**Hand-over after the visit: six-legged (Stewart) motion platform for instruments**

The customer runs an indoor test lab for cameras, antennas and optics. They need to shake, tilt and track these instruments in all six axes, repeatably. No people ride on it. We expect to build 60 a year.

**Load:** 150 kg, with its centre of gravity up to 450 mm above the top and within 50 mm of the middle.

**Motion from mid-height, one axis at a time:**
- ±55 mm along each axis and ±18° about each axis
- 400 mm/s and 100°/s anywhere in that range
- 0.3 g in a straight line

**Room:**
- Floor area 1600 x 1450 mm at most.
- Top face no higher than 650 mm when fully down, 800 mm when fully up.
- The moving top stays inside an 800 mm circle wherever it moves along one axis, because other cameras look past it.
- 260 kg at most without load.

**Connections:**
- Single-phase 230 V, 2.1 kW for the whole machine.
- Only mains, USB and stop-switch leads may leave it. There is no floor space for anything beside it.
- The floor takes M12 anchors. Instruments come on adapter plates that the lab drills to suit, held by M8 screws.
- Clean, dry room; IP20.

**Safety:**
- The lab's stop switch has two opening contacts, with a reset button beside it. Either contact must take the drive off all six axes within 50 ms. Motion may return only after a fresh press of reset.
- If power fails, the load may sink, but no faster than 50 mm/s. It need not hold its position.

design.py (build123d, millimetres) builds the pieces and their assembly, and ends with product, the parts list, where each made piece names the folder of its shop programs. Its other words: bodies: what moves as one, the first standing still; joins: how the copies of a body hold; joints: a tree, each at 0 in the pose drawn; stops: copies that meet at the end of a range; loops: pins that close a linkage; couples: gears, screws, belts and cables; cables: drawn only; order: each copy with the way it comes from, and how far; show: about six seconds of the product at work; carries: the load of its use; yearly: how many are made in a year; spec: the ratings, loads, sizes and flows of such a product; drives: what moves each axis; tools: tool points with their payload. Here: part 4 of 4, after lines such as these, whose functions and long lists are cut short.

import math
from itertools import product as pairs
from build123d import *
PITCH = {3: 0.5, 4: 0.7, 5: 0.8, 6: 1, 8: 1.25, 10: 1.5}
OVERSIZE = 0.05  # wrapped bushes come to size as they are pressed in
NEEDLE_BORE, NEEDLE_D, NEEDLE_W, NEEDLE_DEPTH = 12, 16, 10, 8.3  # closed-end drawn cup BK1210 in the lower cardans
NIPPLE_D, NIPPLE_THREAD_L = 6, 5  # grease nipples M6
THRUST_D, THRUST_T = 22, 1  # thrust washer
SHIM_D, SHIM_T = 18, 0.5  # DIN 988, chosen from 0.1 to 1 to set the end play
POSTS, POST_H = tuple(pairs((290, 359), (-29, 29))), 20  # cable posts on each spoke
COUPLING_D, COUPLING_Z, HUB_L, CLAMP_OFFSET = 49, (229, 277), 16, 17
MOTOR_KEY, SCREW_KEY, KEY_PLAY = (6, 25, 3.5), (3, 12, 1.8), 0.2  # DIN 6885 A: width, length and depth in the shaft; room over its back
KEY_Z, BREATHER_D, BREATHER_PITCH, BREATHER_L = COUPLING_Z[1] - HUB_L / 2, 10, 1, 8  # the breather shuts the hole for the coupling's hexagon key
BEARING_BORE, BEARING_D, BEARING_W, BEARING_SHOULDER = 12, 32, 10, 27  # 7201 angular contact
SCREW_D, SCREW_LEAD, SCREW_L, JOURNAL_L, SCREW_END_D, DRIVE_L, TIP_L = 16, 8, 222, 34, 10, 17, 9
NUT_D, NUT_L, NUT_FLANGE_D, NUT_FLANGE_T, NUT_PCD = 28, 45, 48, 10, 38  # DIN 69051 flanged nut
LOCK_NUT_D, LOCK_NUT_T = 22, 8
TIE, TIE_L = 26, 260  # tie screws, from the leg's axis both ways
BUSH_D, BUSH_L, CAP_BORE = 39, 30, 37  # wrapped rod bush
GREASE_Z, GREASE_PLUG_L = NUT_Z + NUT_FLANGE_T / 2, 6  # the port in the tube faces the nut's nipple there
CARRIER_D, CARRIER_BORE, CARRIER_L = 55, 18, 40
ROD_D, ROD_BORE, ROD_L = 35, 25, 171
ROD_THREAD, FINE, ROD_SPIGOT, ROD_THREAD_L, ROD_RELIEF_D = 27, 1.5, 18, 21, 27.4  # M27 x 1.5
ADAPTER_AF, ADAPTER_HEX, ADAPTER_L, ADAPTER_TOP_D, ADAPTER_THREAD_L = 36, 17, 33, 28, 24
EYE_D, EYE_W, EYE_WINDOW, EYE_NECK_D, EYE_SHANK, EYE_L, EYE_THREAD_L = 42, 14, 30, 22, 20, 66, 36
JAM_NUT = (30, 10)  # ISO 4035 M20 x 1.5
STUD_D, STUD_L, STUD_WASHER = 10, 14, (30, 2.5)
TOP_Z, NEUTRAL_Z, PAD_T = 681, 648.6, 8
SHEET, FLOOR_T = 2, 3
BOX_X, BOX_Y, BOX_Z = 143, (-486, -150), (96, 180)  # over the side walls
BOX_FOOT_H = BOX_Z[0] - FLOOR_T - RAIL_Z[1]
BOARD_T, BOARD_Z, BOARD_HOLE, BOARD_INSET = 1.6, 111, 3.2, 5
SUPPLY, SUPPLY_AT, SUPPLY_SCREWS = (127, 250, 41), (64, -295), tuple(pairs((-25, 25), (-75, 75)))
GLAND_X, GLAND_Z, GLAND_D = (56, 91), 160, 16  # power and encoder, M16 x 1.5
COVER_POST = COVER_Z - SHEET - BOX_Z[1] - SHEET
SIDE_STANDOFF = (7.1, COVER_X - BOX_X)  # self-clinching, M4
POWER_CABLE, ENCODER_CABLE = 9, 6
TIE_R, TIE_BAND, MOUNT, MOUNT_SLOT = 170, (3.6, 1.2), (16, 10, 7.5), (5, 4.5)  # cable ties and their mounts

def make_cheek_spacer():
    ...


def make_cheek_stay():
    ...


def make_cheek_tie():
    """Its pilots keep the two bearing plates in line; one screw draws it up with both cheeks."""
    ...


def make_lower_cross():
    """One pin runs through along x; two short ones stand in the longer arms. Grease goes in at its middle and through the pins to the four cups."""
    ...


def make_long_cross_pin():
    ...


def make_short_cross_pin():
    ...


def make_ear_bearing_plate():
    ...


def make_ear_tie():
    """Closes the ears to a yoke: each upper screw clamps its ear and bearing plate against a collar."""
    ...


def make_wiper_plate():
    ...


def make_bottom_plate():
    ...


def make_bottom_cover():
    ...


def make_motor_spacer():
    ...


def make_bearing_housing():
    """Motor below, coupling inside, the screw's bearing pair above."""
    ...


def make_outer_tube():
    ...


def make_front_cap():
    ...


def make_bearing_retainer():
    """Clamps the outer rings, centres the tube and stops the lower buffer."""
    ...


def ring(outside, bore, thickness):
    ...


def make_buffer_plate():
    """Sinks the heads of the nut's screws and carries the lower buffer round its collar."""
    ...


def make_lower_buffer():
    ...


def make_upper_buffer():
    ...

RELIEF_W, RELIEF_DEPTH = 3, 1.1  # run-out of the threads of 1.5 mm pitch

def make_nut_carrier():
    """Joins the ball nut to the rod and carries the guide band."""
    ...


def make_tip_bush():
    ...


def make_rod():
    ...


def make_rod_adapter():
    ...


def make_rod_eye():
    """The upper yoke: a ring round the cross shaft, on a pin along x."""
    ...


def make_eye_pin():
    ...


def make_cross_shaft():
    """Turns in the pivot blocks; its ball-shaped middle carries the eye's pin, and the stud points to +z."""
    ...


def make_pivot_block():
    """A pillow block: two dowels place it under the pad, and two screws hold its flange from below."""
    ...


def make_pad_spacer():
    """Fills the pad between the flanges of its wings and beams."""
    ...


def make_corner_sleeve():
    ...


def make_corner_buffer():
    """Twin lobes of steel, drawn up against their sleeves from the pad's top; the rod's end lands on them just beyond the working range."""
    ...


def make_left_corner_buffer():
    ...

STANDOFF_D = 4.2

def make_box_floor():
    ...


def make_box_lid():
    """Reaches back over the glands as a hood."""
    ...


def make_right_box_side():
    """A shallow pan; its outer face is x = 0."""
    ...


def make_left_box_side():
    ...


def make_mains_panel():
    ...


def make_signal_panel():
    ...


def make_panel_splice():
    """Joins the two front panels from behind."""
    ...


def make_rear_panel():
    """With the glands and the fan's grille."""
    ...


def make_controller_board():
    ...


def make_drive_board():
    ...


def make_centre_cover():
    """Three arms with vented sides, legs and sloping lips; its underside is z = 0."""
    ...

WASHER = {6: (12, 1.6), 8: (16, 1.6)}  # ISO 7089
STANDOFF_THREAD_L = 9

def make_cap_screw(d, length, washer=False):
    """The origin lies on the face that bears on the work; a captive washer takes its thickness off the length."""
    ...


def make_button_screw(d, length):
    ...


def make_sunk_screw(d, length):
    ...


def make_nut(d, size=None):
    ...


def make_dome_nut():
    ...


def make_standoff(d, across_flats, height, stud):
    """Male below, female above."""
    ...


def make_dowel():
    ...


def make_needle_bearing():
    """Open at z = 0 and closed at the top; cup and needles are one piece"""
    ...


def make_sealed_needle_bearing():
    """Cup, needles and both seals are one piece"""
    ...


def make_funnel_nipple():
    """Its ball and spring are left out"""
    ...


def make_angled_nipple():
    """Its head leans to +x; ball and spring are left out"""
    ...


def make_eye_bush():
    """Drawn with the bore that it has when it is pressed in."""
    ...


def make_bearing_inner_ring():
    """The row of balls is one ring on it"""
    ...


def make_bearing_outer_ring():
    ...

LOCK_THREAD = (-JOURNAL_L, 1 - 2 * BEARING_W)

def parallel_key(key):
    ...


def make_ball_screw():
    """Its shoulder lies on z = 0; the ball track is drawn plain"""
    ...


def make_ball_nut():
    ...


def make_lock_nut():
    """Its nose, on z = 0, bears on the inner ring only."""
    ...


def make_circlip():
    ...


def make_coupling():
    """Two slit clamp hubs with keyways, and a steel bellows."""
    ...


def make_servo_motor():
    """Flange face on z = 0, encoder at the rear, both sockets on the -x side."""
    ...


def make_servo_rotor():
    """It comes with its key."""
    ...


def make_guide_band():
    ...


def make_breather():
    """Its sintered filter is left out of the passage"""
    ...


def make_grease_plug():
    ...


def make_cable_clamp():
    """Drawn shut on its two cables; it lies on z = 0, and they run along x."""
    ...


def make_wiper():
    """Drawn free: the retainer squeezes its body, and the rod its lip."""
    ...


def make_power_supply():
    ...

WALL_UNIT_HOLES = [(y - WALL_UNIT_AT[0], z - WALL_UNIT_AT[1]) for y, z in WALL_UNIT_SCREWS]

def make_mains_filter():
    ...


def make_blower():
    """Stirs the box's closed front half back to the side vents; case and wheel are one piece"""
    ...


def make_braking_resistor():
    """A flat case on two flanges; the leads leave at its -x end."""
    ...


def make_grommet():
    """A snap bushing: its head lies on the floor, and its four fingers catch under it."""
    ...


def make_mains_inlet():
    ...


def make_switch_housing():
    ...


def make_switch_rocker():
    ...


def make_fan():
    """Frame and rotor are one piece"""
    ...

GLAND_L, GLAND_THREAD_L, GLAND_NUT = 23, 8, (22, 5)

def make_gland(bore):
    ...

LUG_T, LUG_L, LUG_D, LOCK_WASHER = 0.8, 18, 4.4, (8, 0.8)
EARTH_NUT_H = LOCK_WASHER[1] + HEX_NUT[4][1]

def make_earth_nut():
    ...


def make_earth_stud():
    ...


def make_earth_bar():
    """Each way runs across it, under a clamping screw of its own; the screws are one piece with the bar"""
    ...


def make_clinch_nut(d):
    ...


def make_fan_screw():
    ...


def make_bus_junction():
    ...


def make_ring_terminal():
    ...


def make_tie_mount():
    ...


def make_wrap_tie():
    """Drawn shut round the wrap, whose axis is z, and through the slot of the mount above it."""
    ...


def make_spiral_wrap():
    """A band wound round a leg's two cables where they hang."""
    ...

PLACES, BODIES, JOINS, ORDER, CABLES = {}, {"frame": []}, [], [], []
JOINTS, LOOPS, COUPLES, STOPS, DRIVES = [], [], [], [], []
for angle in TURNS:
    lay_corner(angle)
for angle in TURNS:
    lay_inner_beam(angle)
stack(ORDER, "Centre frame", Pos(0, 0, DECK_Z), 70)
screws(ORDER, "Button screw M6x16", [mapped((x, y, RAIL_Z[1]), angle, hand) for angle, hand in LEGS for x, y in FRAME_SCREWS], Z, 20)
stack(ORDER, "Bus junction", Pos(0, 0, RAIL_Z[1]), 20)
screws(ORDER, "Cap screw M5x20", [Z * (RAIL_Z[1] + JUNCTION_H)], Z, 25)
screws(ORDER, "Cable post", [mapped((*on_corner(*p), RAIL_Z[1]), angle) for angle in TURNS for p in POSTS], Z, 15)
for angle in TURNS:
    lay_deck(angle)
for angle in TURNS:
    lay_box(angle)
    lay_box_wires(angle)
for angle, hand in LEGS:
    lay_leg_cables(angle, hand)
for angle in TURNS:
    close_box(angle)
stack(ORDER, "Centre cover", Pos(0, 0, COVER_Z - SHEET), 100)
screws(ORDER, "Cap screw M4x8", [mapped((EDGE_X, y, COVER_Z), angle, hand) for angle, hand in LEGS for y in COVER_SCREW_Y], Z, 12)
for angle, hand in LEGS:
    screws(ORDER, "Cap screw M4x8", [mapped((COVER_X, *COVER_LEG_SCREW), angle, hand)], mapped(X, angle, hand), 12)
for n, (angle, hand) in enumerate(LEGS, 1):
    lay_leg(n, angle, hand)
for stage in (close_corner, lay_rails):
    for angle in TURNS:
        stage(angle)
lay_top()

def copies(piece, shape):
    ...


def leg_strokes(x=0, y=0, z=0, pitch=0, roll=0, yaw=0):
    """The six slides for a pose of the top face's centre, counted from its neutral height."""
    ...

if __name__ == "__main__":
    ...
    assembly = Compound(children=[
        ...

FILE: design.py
        *copies("Bottom cover", make_bottom_cover()),  # Bottom cover
        *copies("Box floor", make_box_floor()),  # Box floor
        *copies("Box lid", make_box_lid()),  # Box lid
        *copies("Right box side", make_right_box_side()),  # Right box side
        *copies("Left box side", make_left_box_side()),  # Left box side
        *copies("Mains panel", make_mains_panel()),  # Mains panel
        *copies("Signal panel", make_signal_panel()),  # Signal panel
        *copies("Panel splice", make_panel_splice()),  # Panel splice
        *copies("Rear panel", make_rear_panel()),  # Rear panel
        *copies("Centre cover", make_centre_cover()),  # Centre cover
        *copies("Cheek spacer", make_cheek_spacer()),  # Cheek spacer
        *copies("Cheek stay", make_cheek_stay()),  # Cheek stay
        *copies("Ear bearing plate", make_ear_bearing_plate()),  # Ear bearing plate
        *copies("Bottom plate", make_bottom_plate()),  # Bottom plate
        *copies("Wiper plate", make_wiper_plate()),  # Wiper plate
        *copies("Pad spacer", make_pad_spacer()),  # Pad spacer
        *copies("Bearing housing", make_bearing_housing()),  # Bearing housing
        *copies("Front cap", make_front_cap()),  # Front cap
        *copies("Cheek tie", make_cheek_tie()),  # Cheek tie
        *copies("Ear tie", make_ear_tie()),  # Ear tie
        *copies("Motor spacer", make_motor_spacer()),  # Motor spacer
        *copies("Lower buffer", make_lower_buffer()),  # Lower buffer
        *copies("Upper buffer", make_upper_buffer()),  # Upper buffer
        *copies("Corner buffer", make_corner_buffer()),  # Corner buffer
        *copies("Left corner buffer", make_left_corner_buffer()),  # Left corner buffer
        *copies("Buffer plate", make_buffer_plate()),  # Buffer plate
        *copies("Drive board", make_drive_board()),  # Drive board
        *copies("Controller board", make_controller_board()),  # Controller board
        *copies("Tip bush", make_tip_bush()),  # Tip bush
        *copies("Outer tube", make_outer_tube()),  # Outer tube
        *copies("Lower cross", make_lower_cross()),  # Lower cross
        *copies("Long cross pin", make_long_cross_pin()),  # Long cross pin
        *copies("Short cross pin", make_short_cross_pin()),  # Short cross pin
        *copies("Bearing retainer", make_bearing_retainer()),  # Bearing retainer
        *copies("Nut carrier", make_nut_carrier()),  # Nut carrier
        *copies("Rod", make_rod()),  # Rod
        *copies("Rod adapter", make_rod_adapter()),  # Rod adapter
        *copies("Rod eye", make_rod_eye()),  # Rod eye
        *copies("Eye pin", make_eye_pin()),  # Eye pin
        *copies("Cross shaft", make_cross_shaft()),  # Cross shaft
        *copies("Pivot block", make_pivot_block()),  # Pivot block
        *copies("Corner sleeve", make_corner_sleeve()),  # Corner sleeve
        *copies("Servo motor", make_servo_motor()),  # Servo motor
        *copies("Servo motor rotor", make_servo_rotor()),  # Servo motor rotor
        *copies("Ball screw", make_ball_screw()),  # Ball screw
        *copies("Ball nut", make_ball_nut()),  # Ball nut
        *copies("Screw bearing outer ring", make_bearing_outer_ring()),  # Screw bearing outer ring
        *copies("Screw bearing inner ring", make_bearing_inner_ring()),  # Screw bearing inner ring
        *copies("Lock nut", make_lock_nut()),  # Lock nut
        *copies("Coupling", make_coupling()),  # Coupling
        *copies("Screw key", parallel_key(SCREW_KEY)),  # Screw key
        *copies("Circlip", make_circlip()),  # Circlip

        *copies("Rod bush", ring(BUSH_D + OVERSIZE, ROD_D + 0.06, BUSH_L)),  # Rod bush
        *copies("Rod wiper", make_wiper()),  # Rod wiper
        *copies("Guide band", make_guide_band()),  # Guide band
        *copies("Breather", make_breather()),  # Breather
        *copies("Grease plug", make_grease_plug()),  # Grease plug
        *copies("Funnel nipple", make_funnel_nipple()),  # Funnel nipple
        *copies("Angled nipple", make_angled_nipple()),  # Angled nipple
        *copies("Cable clamp", make_cable_clamp()),  # Cable clamp
        *copies("Shim", ring(SHIM_D, NEEDLE_BORE + 0.1, SHIM_T)),  # Shim
        *copies("Needle bearing", make_needle_bearing()),  # Needle bearing
        *copies("Sealed needle bearing", make_sealed_needle_bearing()),  # Sealed needle bearing
        *copies("Dowel", make_dowel()),  # Dowel
        *copies("Thrust washer", ring(THRUST_D, NEEDLE_BORE + 0.2, THRUST_T)),  # Thrust washer
        *copies("Eye bush", make_eye_bush()),  # Eye bush
        *copies("Keeper washer", ring(STUD_WASHER[0], STUD_D + 0.5, STUD_WASHER[1])),  # Keeper washer
        *copies("Jam nut", make_nut(EYE_SHANK, JAM_NUT)),  # Jam nut
        *copies("Dome nut", make_dome_nut()),  # Dome nut
        *copies("Power supply", make_power_supply()),  # Power supply
        *copies("Mains filter", make_mains_filter()),  # Mains filter
        *copies("Braking resistor", make_braking_resistor()),  # Braking resistor
        *copies("Mains inlet", make_mains_inlet()),  # Mains inlet
        *copies("Mains switch", make_switch_housing()),  # Mains switch
        *copies("Mains switch rocker", make_switch_rocker()),  # Mains switch rocker
        *copies("Fan", make_fan()),  # Fan
        *copies("Blower", make_blower()),  # Blower
        *copies("Grommet", make_grommet()),  # Grommet
        *copies("Power gland", make_gland(POWER_CABLE + 0.2)),  # Power gland
        *copies("Signal gland", make_gland(ENCODER_CABLE + 0.2)),  # Signal gland
        *copies("Gland nut", make_nut(GLAND_D, GLAND_NUT)),  # Gland nut
        *copies("Earth bar", make_earth_bar()),  # Earth bar
        *copies("Earth terminal", make_ring_terminal()),  # Earth terminal
        *copies("Earth nut", make_earth_nut()),  # Earth nut
        *copies("Earth stud", make_earth_stud()),  # Earth stud
        *copies("Fan screw", make_fan_screw()),  # Fan screw
        *copies("Bus junction", make_bus_junction()),  # Bus junction
        *copies("Tie mount", make_tie_mount()),  # Tie mount
        *copies("Wrap tie", make_wrap_tie()),  # Wrap tie
        *copies("Spiral wrap", make_spiral_wrap()),  # Spiral wrap
        *copies("Board standoff", ring(STANDOFF_D, 3, BOARD_Z - BOX_Z[0] + FLOOR_T)),  # Board standoff
        *copies("Side standoff", ring(SIDE_STANDOFF[0], 4, SIDE_STANDOFF[1])),  # Side standoff
        *copies("Box foot", make_standoff(5, 10, BOX_FOOT_H, 8)),  # Box foot
        *copies("Cable post", make_standoff(5, 10, POST_H, 8)),  # Cable post
        *copies("Cover post", make_standoff(4, 7, COVER_POST, 6)),  # Cover post
        *copies("Washer screw M6x14", make_cap_screw(6, 14, washer=True)),  # Washer screw M6x14
        *copies("Washer screw M6x16", make_cap_screw(6, 16, washer=True)),  # Washer screw M6x16
        *copies("Washer screw M6x18", make_cap_screw(6, 18, washer=True)),  # Washer screw M6x18
        *copies("Washer screw M6x90", make_cap_screw(6, 90, washer=True)),  # Washer screw M6x90
        *copies("Washer screw M8x20", make_cap_screw(8, 20, washer=True)),  # Washer screw M8x20
        *copies("Tie screw", make_cap_screw(6, TIE_L)),  # Tie screw
        *copies("Cap screw M6x180", make_cap_screw(6, 180)),  # Cap screw M6x180
        *copies("Cap screw M4x8", make_cap_screw(4, 8)),  # Cap screw M4x8
        *copies("Cap screw M4x20", make_cap_screw(4, 20)),  # Cap screw M4x20
        *copies("Cap screw M5x16", make_cap_screw(5, 16)),  # Cap screw M5x16
        *copies("Cap screw M5x20", make_cap_screw(5, 20)),  # Cap screw M5x20
        *copies("Cap screw M6x16", make_cap_screw(6, 16)),  # Cap screw M6x16
        *copies("Cap screw M6x20", make_cap_screw(6, 20)),  # Cap screw M6x20
        *copies("Button screw M3x8", make_button_screw(3, 8)),  # Button screw M3x8
        *copies("Button screw M4x8", make_button_screw(4, 8)),  # Button screw M4x8
        *copies("Button screw M4x12", make_button_screw(4, 12)),  # Button screw M4x12
        *copies("Button screw M5x10", make_button_screw(5, 10)),  # Button screw M5x10
        *copies("Button screw M6x16", make_button_screw(6, 16)),  # Button screw M6x16
        *copies("Sunk screw M3x8", make_sunk_screw(3, 8)),  # Sunk screw M3x8
        *copies("Sunk screw M4x16", make_sunk_screw(4, 16)),  # Sunk screw M4x16
        *copies("Sunk screw M5x25", make_sunk_screw(5, 25)),  # Sunk screw M5x25
        *copies("Sunk screw M6x20", make_sunk_screw(6, 20)),  # Sunk screw M6x20
        *copies("Sunk screw M6x25", make_sunk_screw(6, 25)),  # Sunk screw M6x25
        *copies("Sunk screw M6x45", make_sunk_screw(6, 45)),  # Sunk screw M6x45
        *copies("Clinch nut M3", make_clinch_nut(3)),  # Clinch nut M3
        *copies("Clinch nut M4", make_clinch_nut(4)),  # Clinch nut M4
        *copies("Nut M6", make_nut(6)),  # Nut M6
    ])


# ================================================================ the product
def thread(male, d, pitch, start, end):
    return {"male": male, "d": d, "pitch": pitch, "from": list(start), "to": list(end)}


def axial(male, d, pitch, start, end, x=0, y=0):
    return thread(male, d, pitch, (x, y, start), (x, y, end))


def made(material, finish, *threads):
    return {"material": material, "finish": finish, **({"threads": list(threads)} if threads else {})}


def unit(name, material, finish, grams, *threads):
    return {"bought": name, "material": material, "finish": finish, "grams": grams, **({"threads": list(threads)} if threads else {})}


def standard(name, finish="stainless steel"):
    return {"bought": name, "finish": finish}


def washer_screw(d, length, grams):
    return unit(f"socket cap screw M{d} x {length} with captive washer and locking patch, class 10.9", "steel", "zinc steel", grams, axial(True, d, PITCH[d], 0, WASHER[d][1] - length))


def standoff(d, height, stud, grams):
    return unit(f"hexagon standoff M{d} x {height:g}, male and female", "steel", "zinc steel", grams, axial(True, d, PITCH[d], 0, -stud), axial(False, d, PITCH[d], height, height - STANDOFF_THREAD_L))


BLACK, GREY = "#2a2c2e paint", "#5c5f63 paint"
S235, DC01, ALU = "mild steel S235", "steel DC01", "aluminium 6061-T6"
MOTOR = "brushless servo motor 80 mm, 48 V, 750 W, 2.39 N m, 3000 rpm, with keyed shaft and battery-free absolute multi-turn encoder, RS-485"
BALL_SCREW = f"ball screw and nut 16 x 8, thread {SCREW_L} long, end with keyway, 11 kN"
SCREW_BEARING = "angular contact ball bearing 7201, 12 x 32 x 10"
SWITCH = "lit rocker switch, cut-out 28.5 x 22, 2-pole, 16 A, 230 V"
EYE_THREAD = (EYE_THREAD_L - EYE_L, -EYE_L)
MADE = {
    **dict.fromkeys(["Foot", "Inner cheek", "Nose plate", "Corner housing", "Cheek bearing plate", "Inner bearing plate", "Side rail", "Outer beam", "Inner beam", "Apron", "Driver tray", "Centre frame", "Cover bracket"], made(S235, BLACK)),
    **dict.fromkeys(["Shroud", "Pad top plate", "Pad bottom plate", "Right pad wing", "Left pad wing", "Top beam"], made(S235, GREY)),
    **dict.fromkeys(["Cable strap", "Wiper retainer"], made(DC01, GREY)),
    **dict.fromkeys(["Motor cover", "Bottom cover", "Box floor", "Box lid", "Right box side", "Left box side", "Mains panel", "Signal panel", "Panel splice", "Rear panel", "Centre cover"], made(DC01, BLACK)),
    **dict.fromkeys(["Cheek spacer", "Cheek stay", "Ear bearing plate", "Bottom plate", "Wiper plate", "Pad spacer"], made(ALU, "#35a9e0 anodised aluminium")),
    **dict.fromkeys(["Bearing housing", "Front cap"], made(ALU, "#2f3133 anodised aluminium")),
    **dict.fromkeys(["Cheek tie", "Motor spacer"], made(S235, "blackened steel")),
    **dict.fromkeys(["Lower buffer", "Upper buffer"], made("TPU", "black rubber")),
    **dict.fromkeys(["Drive board", "Controller board"], made("FR4", "green plastic")),
    **dict.fromkeys(["Long cross pin", "Short cross pin", "Eye pin"], made("bearing steel 100Cr6", "bright steel")),
    **dict.fromkeys(["Bearing retainer", "Buffer plate"], made("steel C45", "blackened steel")),
    "Corner buffer": made("steel C45", "zinc steel"),
    "Tip bush": made("acetal (POM)", "white plastic"),
    "Outer tube": made("aluminium 6063-T6", "#2f3133 anodised aluminium"),
    "Lower cross": made("alloy steel 42CrMo4", "blackened steel"),
    "Nut carrier": made("aluminium 7075-T6", "aluminium", axial(True, ROD_THREAD, FINE, CARRIER_L + RELIEF_W, CARRIER_L + ROD_SPIGOT)),
    "Rod": made("steel C45", "chrome", axial(False, ROD_THREAD, FINE, 0, ROD_THREAD_L), axial(False, ROD_THREAD, FINE, ROD_L, ROD_L - ROD_THREAD_L)),
    "Rod adapter": made("steel C45", "nickel", axial(True, ROD_THREAD, FINE, -RELIEF_W, -ROD_SPIGOT), axial(False, EYE_SHANK, FINE, ADAPTER_L, ADAPTER_L - ADAPTER_THREAD_L)),
    "Rod eye": made("alloy steel 42CrMo4", "nickel", axial(True, EYE_SHANK, FINE, *EYE_THREAD)),
    "Cross shaft": made("case-hardening steel 16MnCr5", "bright steel"),
    "Pivot block": made("steel C45", "zinc steel"),
    "Corner sleeve": made("free-cutting steel 11SMnPb30", "zinc steel"),
    "Left corner buffer": made("steel C45", "zinc steel"),
    "Shroud shim": made("stainless steel 304", "stainless steel"),
    "Ear tie": made("alloy steel 42CrMo4", "blackened steel"),
}
# Screws without a locking patch go in with thread locker on legs and top frame; those of class 10.9 in M6 are tightened to 13 N m.
BOUGHT = {
    "Servo motor": unit(MOTOR, "aluminium", "#1d1e20 paint", 2450),
    "Servo motor rotor": unit(MOTOR, "steel", "bright steel", 850),
    "Ball screw": unit(BALL_SCREW, "bearing steel", "bright steel", 350, axial(True, BEARING_BORE, 1, *LOCK_THREAD)),
    "Ball nut": unit(BALL_SCREW, "bearing steel", "grey steel", 240, thread(False, NIPPLE_D, PITCH[NIPPLE_D], *[(x - NUT_FLANGE_D / 2, 0, NUT_FLANGE_T / 2) for x in (0, NIPPLE_THREAD_L + 2)])),
    "Screw bearing outer ring": unit(SCREW_BEARING, "bearing steel", "bright steel", 20),
    "Screw bearing inner ring": unit(SCREW_BEARING, "bearing steel", "bright steel", 17),
    "Lock nut": unit("bearing lock nut M12 x 1, self-locking", "steel", "blackened steel", 15, axial(False, BEARING_BORE, 1, 0, -LOCK_NUT_T)),
    "Coupling": unit("bellows coupling 49 x 48 with clamp hubs and keyways, bores 19 and 10, 15 N m", "aluminium", "aluminium", 160,
                     *[thread(False, 5, PITCH[5], (-0.6, CLAMP_OFFSET, z), (-14, CLAMP_OFFSET, z)) for z in (HUB_L / 2, COUPLING_Z[1] - COUPLING_Z[0] - HUB_L / 2)]),
    "Screw key": unit("parallel key DIN 6885 A 3 x 3 x 12", "steel", "bright steel", 0.8),
    "Circlip": unit("external circlip DIN 471 10 x 1", "spring steel", "blackened steel", 0.4) | {"flexible": True},
    "Rod bush": unit("wrapped bush 35 x 39 x 30, PTFE lined", "bronze", "bronze", 53),
    "Rod wiper": unit("rod wiper 35 x 45 x 6, polyurethane", "rubber", "black rubber", 4),
    "Guide band": unit("guide band 15 x 1.5, PTFE with bronze, cut for a bore of 56", "ptfe", "brown plastic", 11) | {"flexible": True},
    "Breather": unit("sintered breather M10 x 1, flush", "bronze", "blackened steel", 3, axial(True, BREATHER_D, BREATHER_PITCH, 0, -BREATHER_L)),
    "Grease plug": unit("socket plug M10 x 1 x 6, flush", "steel", "blackened steel", 2.5, axial(True, BREATHER_D, BREATHER_PITCH, 0, -GREASE_PLUG_L)),
    "Funnel nipple": unit("funnel grease nipple DIN 3405 A, M6", "steel", "zinc steel", 1.6, axial(True, NIPPLE_D, PITCH[NIPPLE_D], 0, -NIPPLE_THREAD_L)),
    "Angled nipple": unit("grease nipple DIN 71412 B, M6, 45 degrees", "steel", "zinc steel", 7, axial(True, NIPPLE_D, PITCH[NIPPLE_D], 0, -NIPPLE_THREAD_L)),
    "Cable clamp": unit("twin saddle clamp for cables of 9 and 6 mm, one M4 hole", "pa6", "black plastic", 4),
    "Shim": unit("shim ring 12 x 18 x 0.5, steel, DIN 988", "steel", "bright steel", 0.5),
    "Needle bearing": unit("closed-end drawn cup needle bearing BK1210, 12 x 16 x 10", "bearing steel", "bright steel", 5.2),
    "Sealed needle bearing": unit("sealed drawn cup needle bearing HK1214-2RS, 12 x 16 x 14", "bearing steel", "bright steel", 6),
    "Dowel": standard("ISO2338 5x12", "bright steel"),
    "Thrust washer": unit("thrust washer 12 x 22 x 1, PTFE on bronze", "bronze", "bronze", 2),
    "Eye bush": unit("flanged composite bush 8 x 10 x 9.5", "bronze", "bronze", 2.6),
    "Keeper washer": unit("large washer ISO 7093 M10, 300 HV", "hardened steel", "zinc steel", 12),
    "Jam nut": standard("ISO4035 M20x1.5"),
    "Dome nut": standard("DIN1587 M10"),
    "Power supply": unit("switch-mode mains power unit 48 V 1800 W, 37.5 A, cased, with fan", "aluminium", "aluminium", 1700, *[axial(False, 4, PITCH[4], 0, 6, *p) for p in SUPPLY_SCREWS]),
    "Mains filter": unit("mains filter 250 V 10 A with fuse T 10 A", "steel", "zinc steel", 110, *[axial(False, 3, PITCH[3], 0, 8, *p) for p in WALL_UNIT_HOLES]),
    "Braking resistor": unit("braking resistor 1.5 ohm 200 W, aluminium clad, with thermal fuse", "aluminium", "aluminium", 290),
    "Mains inlet": unit("IEC appliance inlet C14, 250 V 10 A, screwed", "pa6", "black plastic", 12),
    "Mains switch": unit(SWITCH, "pa66", "black plastic", 11),
    "Mains switch rocker": unit(SWITCH, "pc", "#8c1c22 plastic", 4),
    "Fan": unit("axial fan 60 x 60 x 15, 12 V 1.5 W", "pbt", "black plastic", 38),
    "Blower": unit("radial fan 46 x 44 x 12, 12 V 1 W", "pbt", "black plastic", 18, *[axial(False, 3, PITCH[3], 0, 8, *p) for p in WALL_UNIT_HOLES]),
    "Grommet": unit("nylon snap bushing (grommet) for a 12 mm hole, 9.5 mm bore, 3 mm panel", "pa66", "black plastic", 0.4) | {"flexible": True},
    "Power gland": unit("cable gland M16 x 1.5, cable 6 to 10 mm, nylon", "pa6", "black plastic", 6, axial(True, GLAND_D, FINE, 0, -GLAND_THREAD_L)),
    "Signal gland": unit("cable gland M16 x 1.5, cable 4 to 7 mm, nylon", "pa6", "black plastic", 6, axial(True, GLAND_D, FINE, 0, -GLAND_THREAD_L)),
    "Gland nut": unit("gland lock nut M16 x 1.5, nylon", "pa6", "black plastic", 1.3, axial(False, GLAND_D, FINE, 0, GLAND_NUT[1])),
    "Earth bar": unit("earth terminal bar, brass, 12 screw ways for 1 to 4 mm2, two M4 feet", "brass", "brass", 62),
    "Earth terminal": unit("ring terminal M4, 1.5 mm2", "copper", "zinc steel", 1),
    "Earth nut": unit("hexagon nut M4 with captive toothed washer", "steel", "zinc steel", 1, axial(False, 4, PITCH[4], LOCK_WASHER[1], EARTH_NUT_H)),
    "Earth stud": standard("STUD M4x10", BLACK),
    "Fan screw": standard("TAPPING 5.5x13", "blackened steel"),
    "Bus junction": unit("moulded three-way junction of the bus harness, 11-pole", "pa6", "black plastic", 22),
    "Tie mount": unit("cable tie mount, tapped M3", "pa6", "black plastic", 1, axial(False, 3, PITCH[3], 0, MOUNT[2] - 0.5)),
    "Wrap tie": unit("nylon cable tie, 3.6 wide, 140 long", "pa6", "black plastic", 0.6) | {"flexible": True},
    "Spiral wrap": unit("spiral cable wrap 20 mm, polyethylene", "hdpe", "black plastic", 18) | {"flexible": True},
    "Board standoff": standard("STANDOFF M3x18", "zinc steel"),
    "Side standoff": standard(f"STANDOFF M4x{SIDE_STANDOFF[1]}", "zinc steel"),
    "Box foot": standoff(5, BOX_FOOT_H, 8, 7),
    "Cable post": standoff(5, POST_H, 8, 13),
    "Cover post": standoff(4, COVER_POST, 6, 9),
    "Washer screw M6x14": washer_screw(6, 14, 6.4),
    "Washer screw M6x16": washer_screw(6, 16, 6.8),
    "Washer screw M6x18": washer_screw(6, 18, 7.2),
    "Washer screw M6x90": washer_screw(6, 90, 23),
    "Washer screw M8x20": washer_screw(8, 20, 15),
    "Tie screw": unit("socket cap screw DIN 912 M6 x 260, A2-70", "stainless steel", "stainless steel", 60, axial(True, 6, 1, 36 - TIE_L, -TIE_L)),
    "Cap screw M6x180": unit("socket cap screw DIN 912 M6 x 180, A2-70, overlength", "stainless steel", "stainless steel", 42, axial(True, 6, 1, 24 - 180, -180)),
    **{f"Cap screw {size}": standard(f"ISO4762 {size}") for size in ("M4x8", "M4x20", "M5x16", "M5x20", "M6x16", "M6x20")},
    **{f"Button screw {size}": standard(f"ISO7380 {size}", "blackened steel") for size in ("M3x8", "M4x8", "M4x12")},
    **{f"Button screw {size}": standard(f"ISO7380 {size}") for size in ("M5x10", "M6x16")},
    **{f"Sunk screw {size}": standard(f"ISO10642 {size}", "zinc steel") for size in ("M3x8", "M4x16", "M5x25", "M6x20", "M6x25", "M6x45")},
    **{f"Clinch nut {size}": standard(f"CLINCH {size}", "zinc steel") for size in ("M3", "M4")},
    "Nut M6": standard("ISO4032 M6", "zinc steel"),
}
# heave, surge, sway, roll, pitch and yaw, each both ways
POSES = [dict(z=-58), dict(z=72), dict(y=-74), dict(y=60), dict(x=62), dict(x=-62), dict(roll=19), dict(pitch=19), dict(roll=-19), dict(pitch=-18), dict(yaw=20), dict(yaw=-20), dict(z=TOP_Z - NEUTRAL_Z)]

product = {
    "name": "Six-axis Stewart motion platform, 150 kg",
    "yearly": 60,
    "pieces": {name: {"folder": name.lower().replace(" ", "_"), **entry} for name, entry in MADE.items()} | BOUGHT,
    "bodies": BODIES,
    "joins": JOINS,
    "joints": JOINTS,
    "loops": LOOPS,
    "couples": COUPLES,
    "stops": STOPS,
    "drives": DRIVES,
    "tools": [{"on": "Pad top plate-1", "at": [0, 0, TOP_Z], "payload_kg": 150}],
    "carries": [{"on": [f"Pad top plate-{k}" for k in (1, 2, 3)], "newtons": 1470}],
    "cables": CABLES,
    "order": ORDER,
    "show": [{"move": leg_strokes(**pose), "seconds": 0.5} for pose in POSES],
    "spec": {"grams": 232000, "size": [None, 1258, TOP_Z], "volts": 230, "watts": 2100, "ip": 20},
}
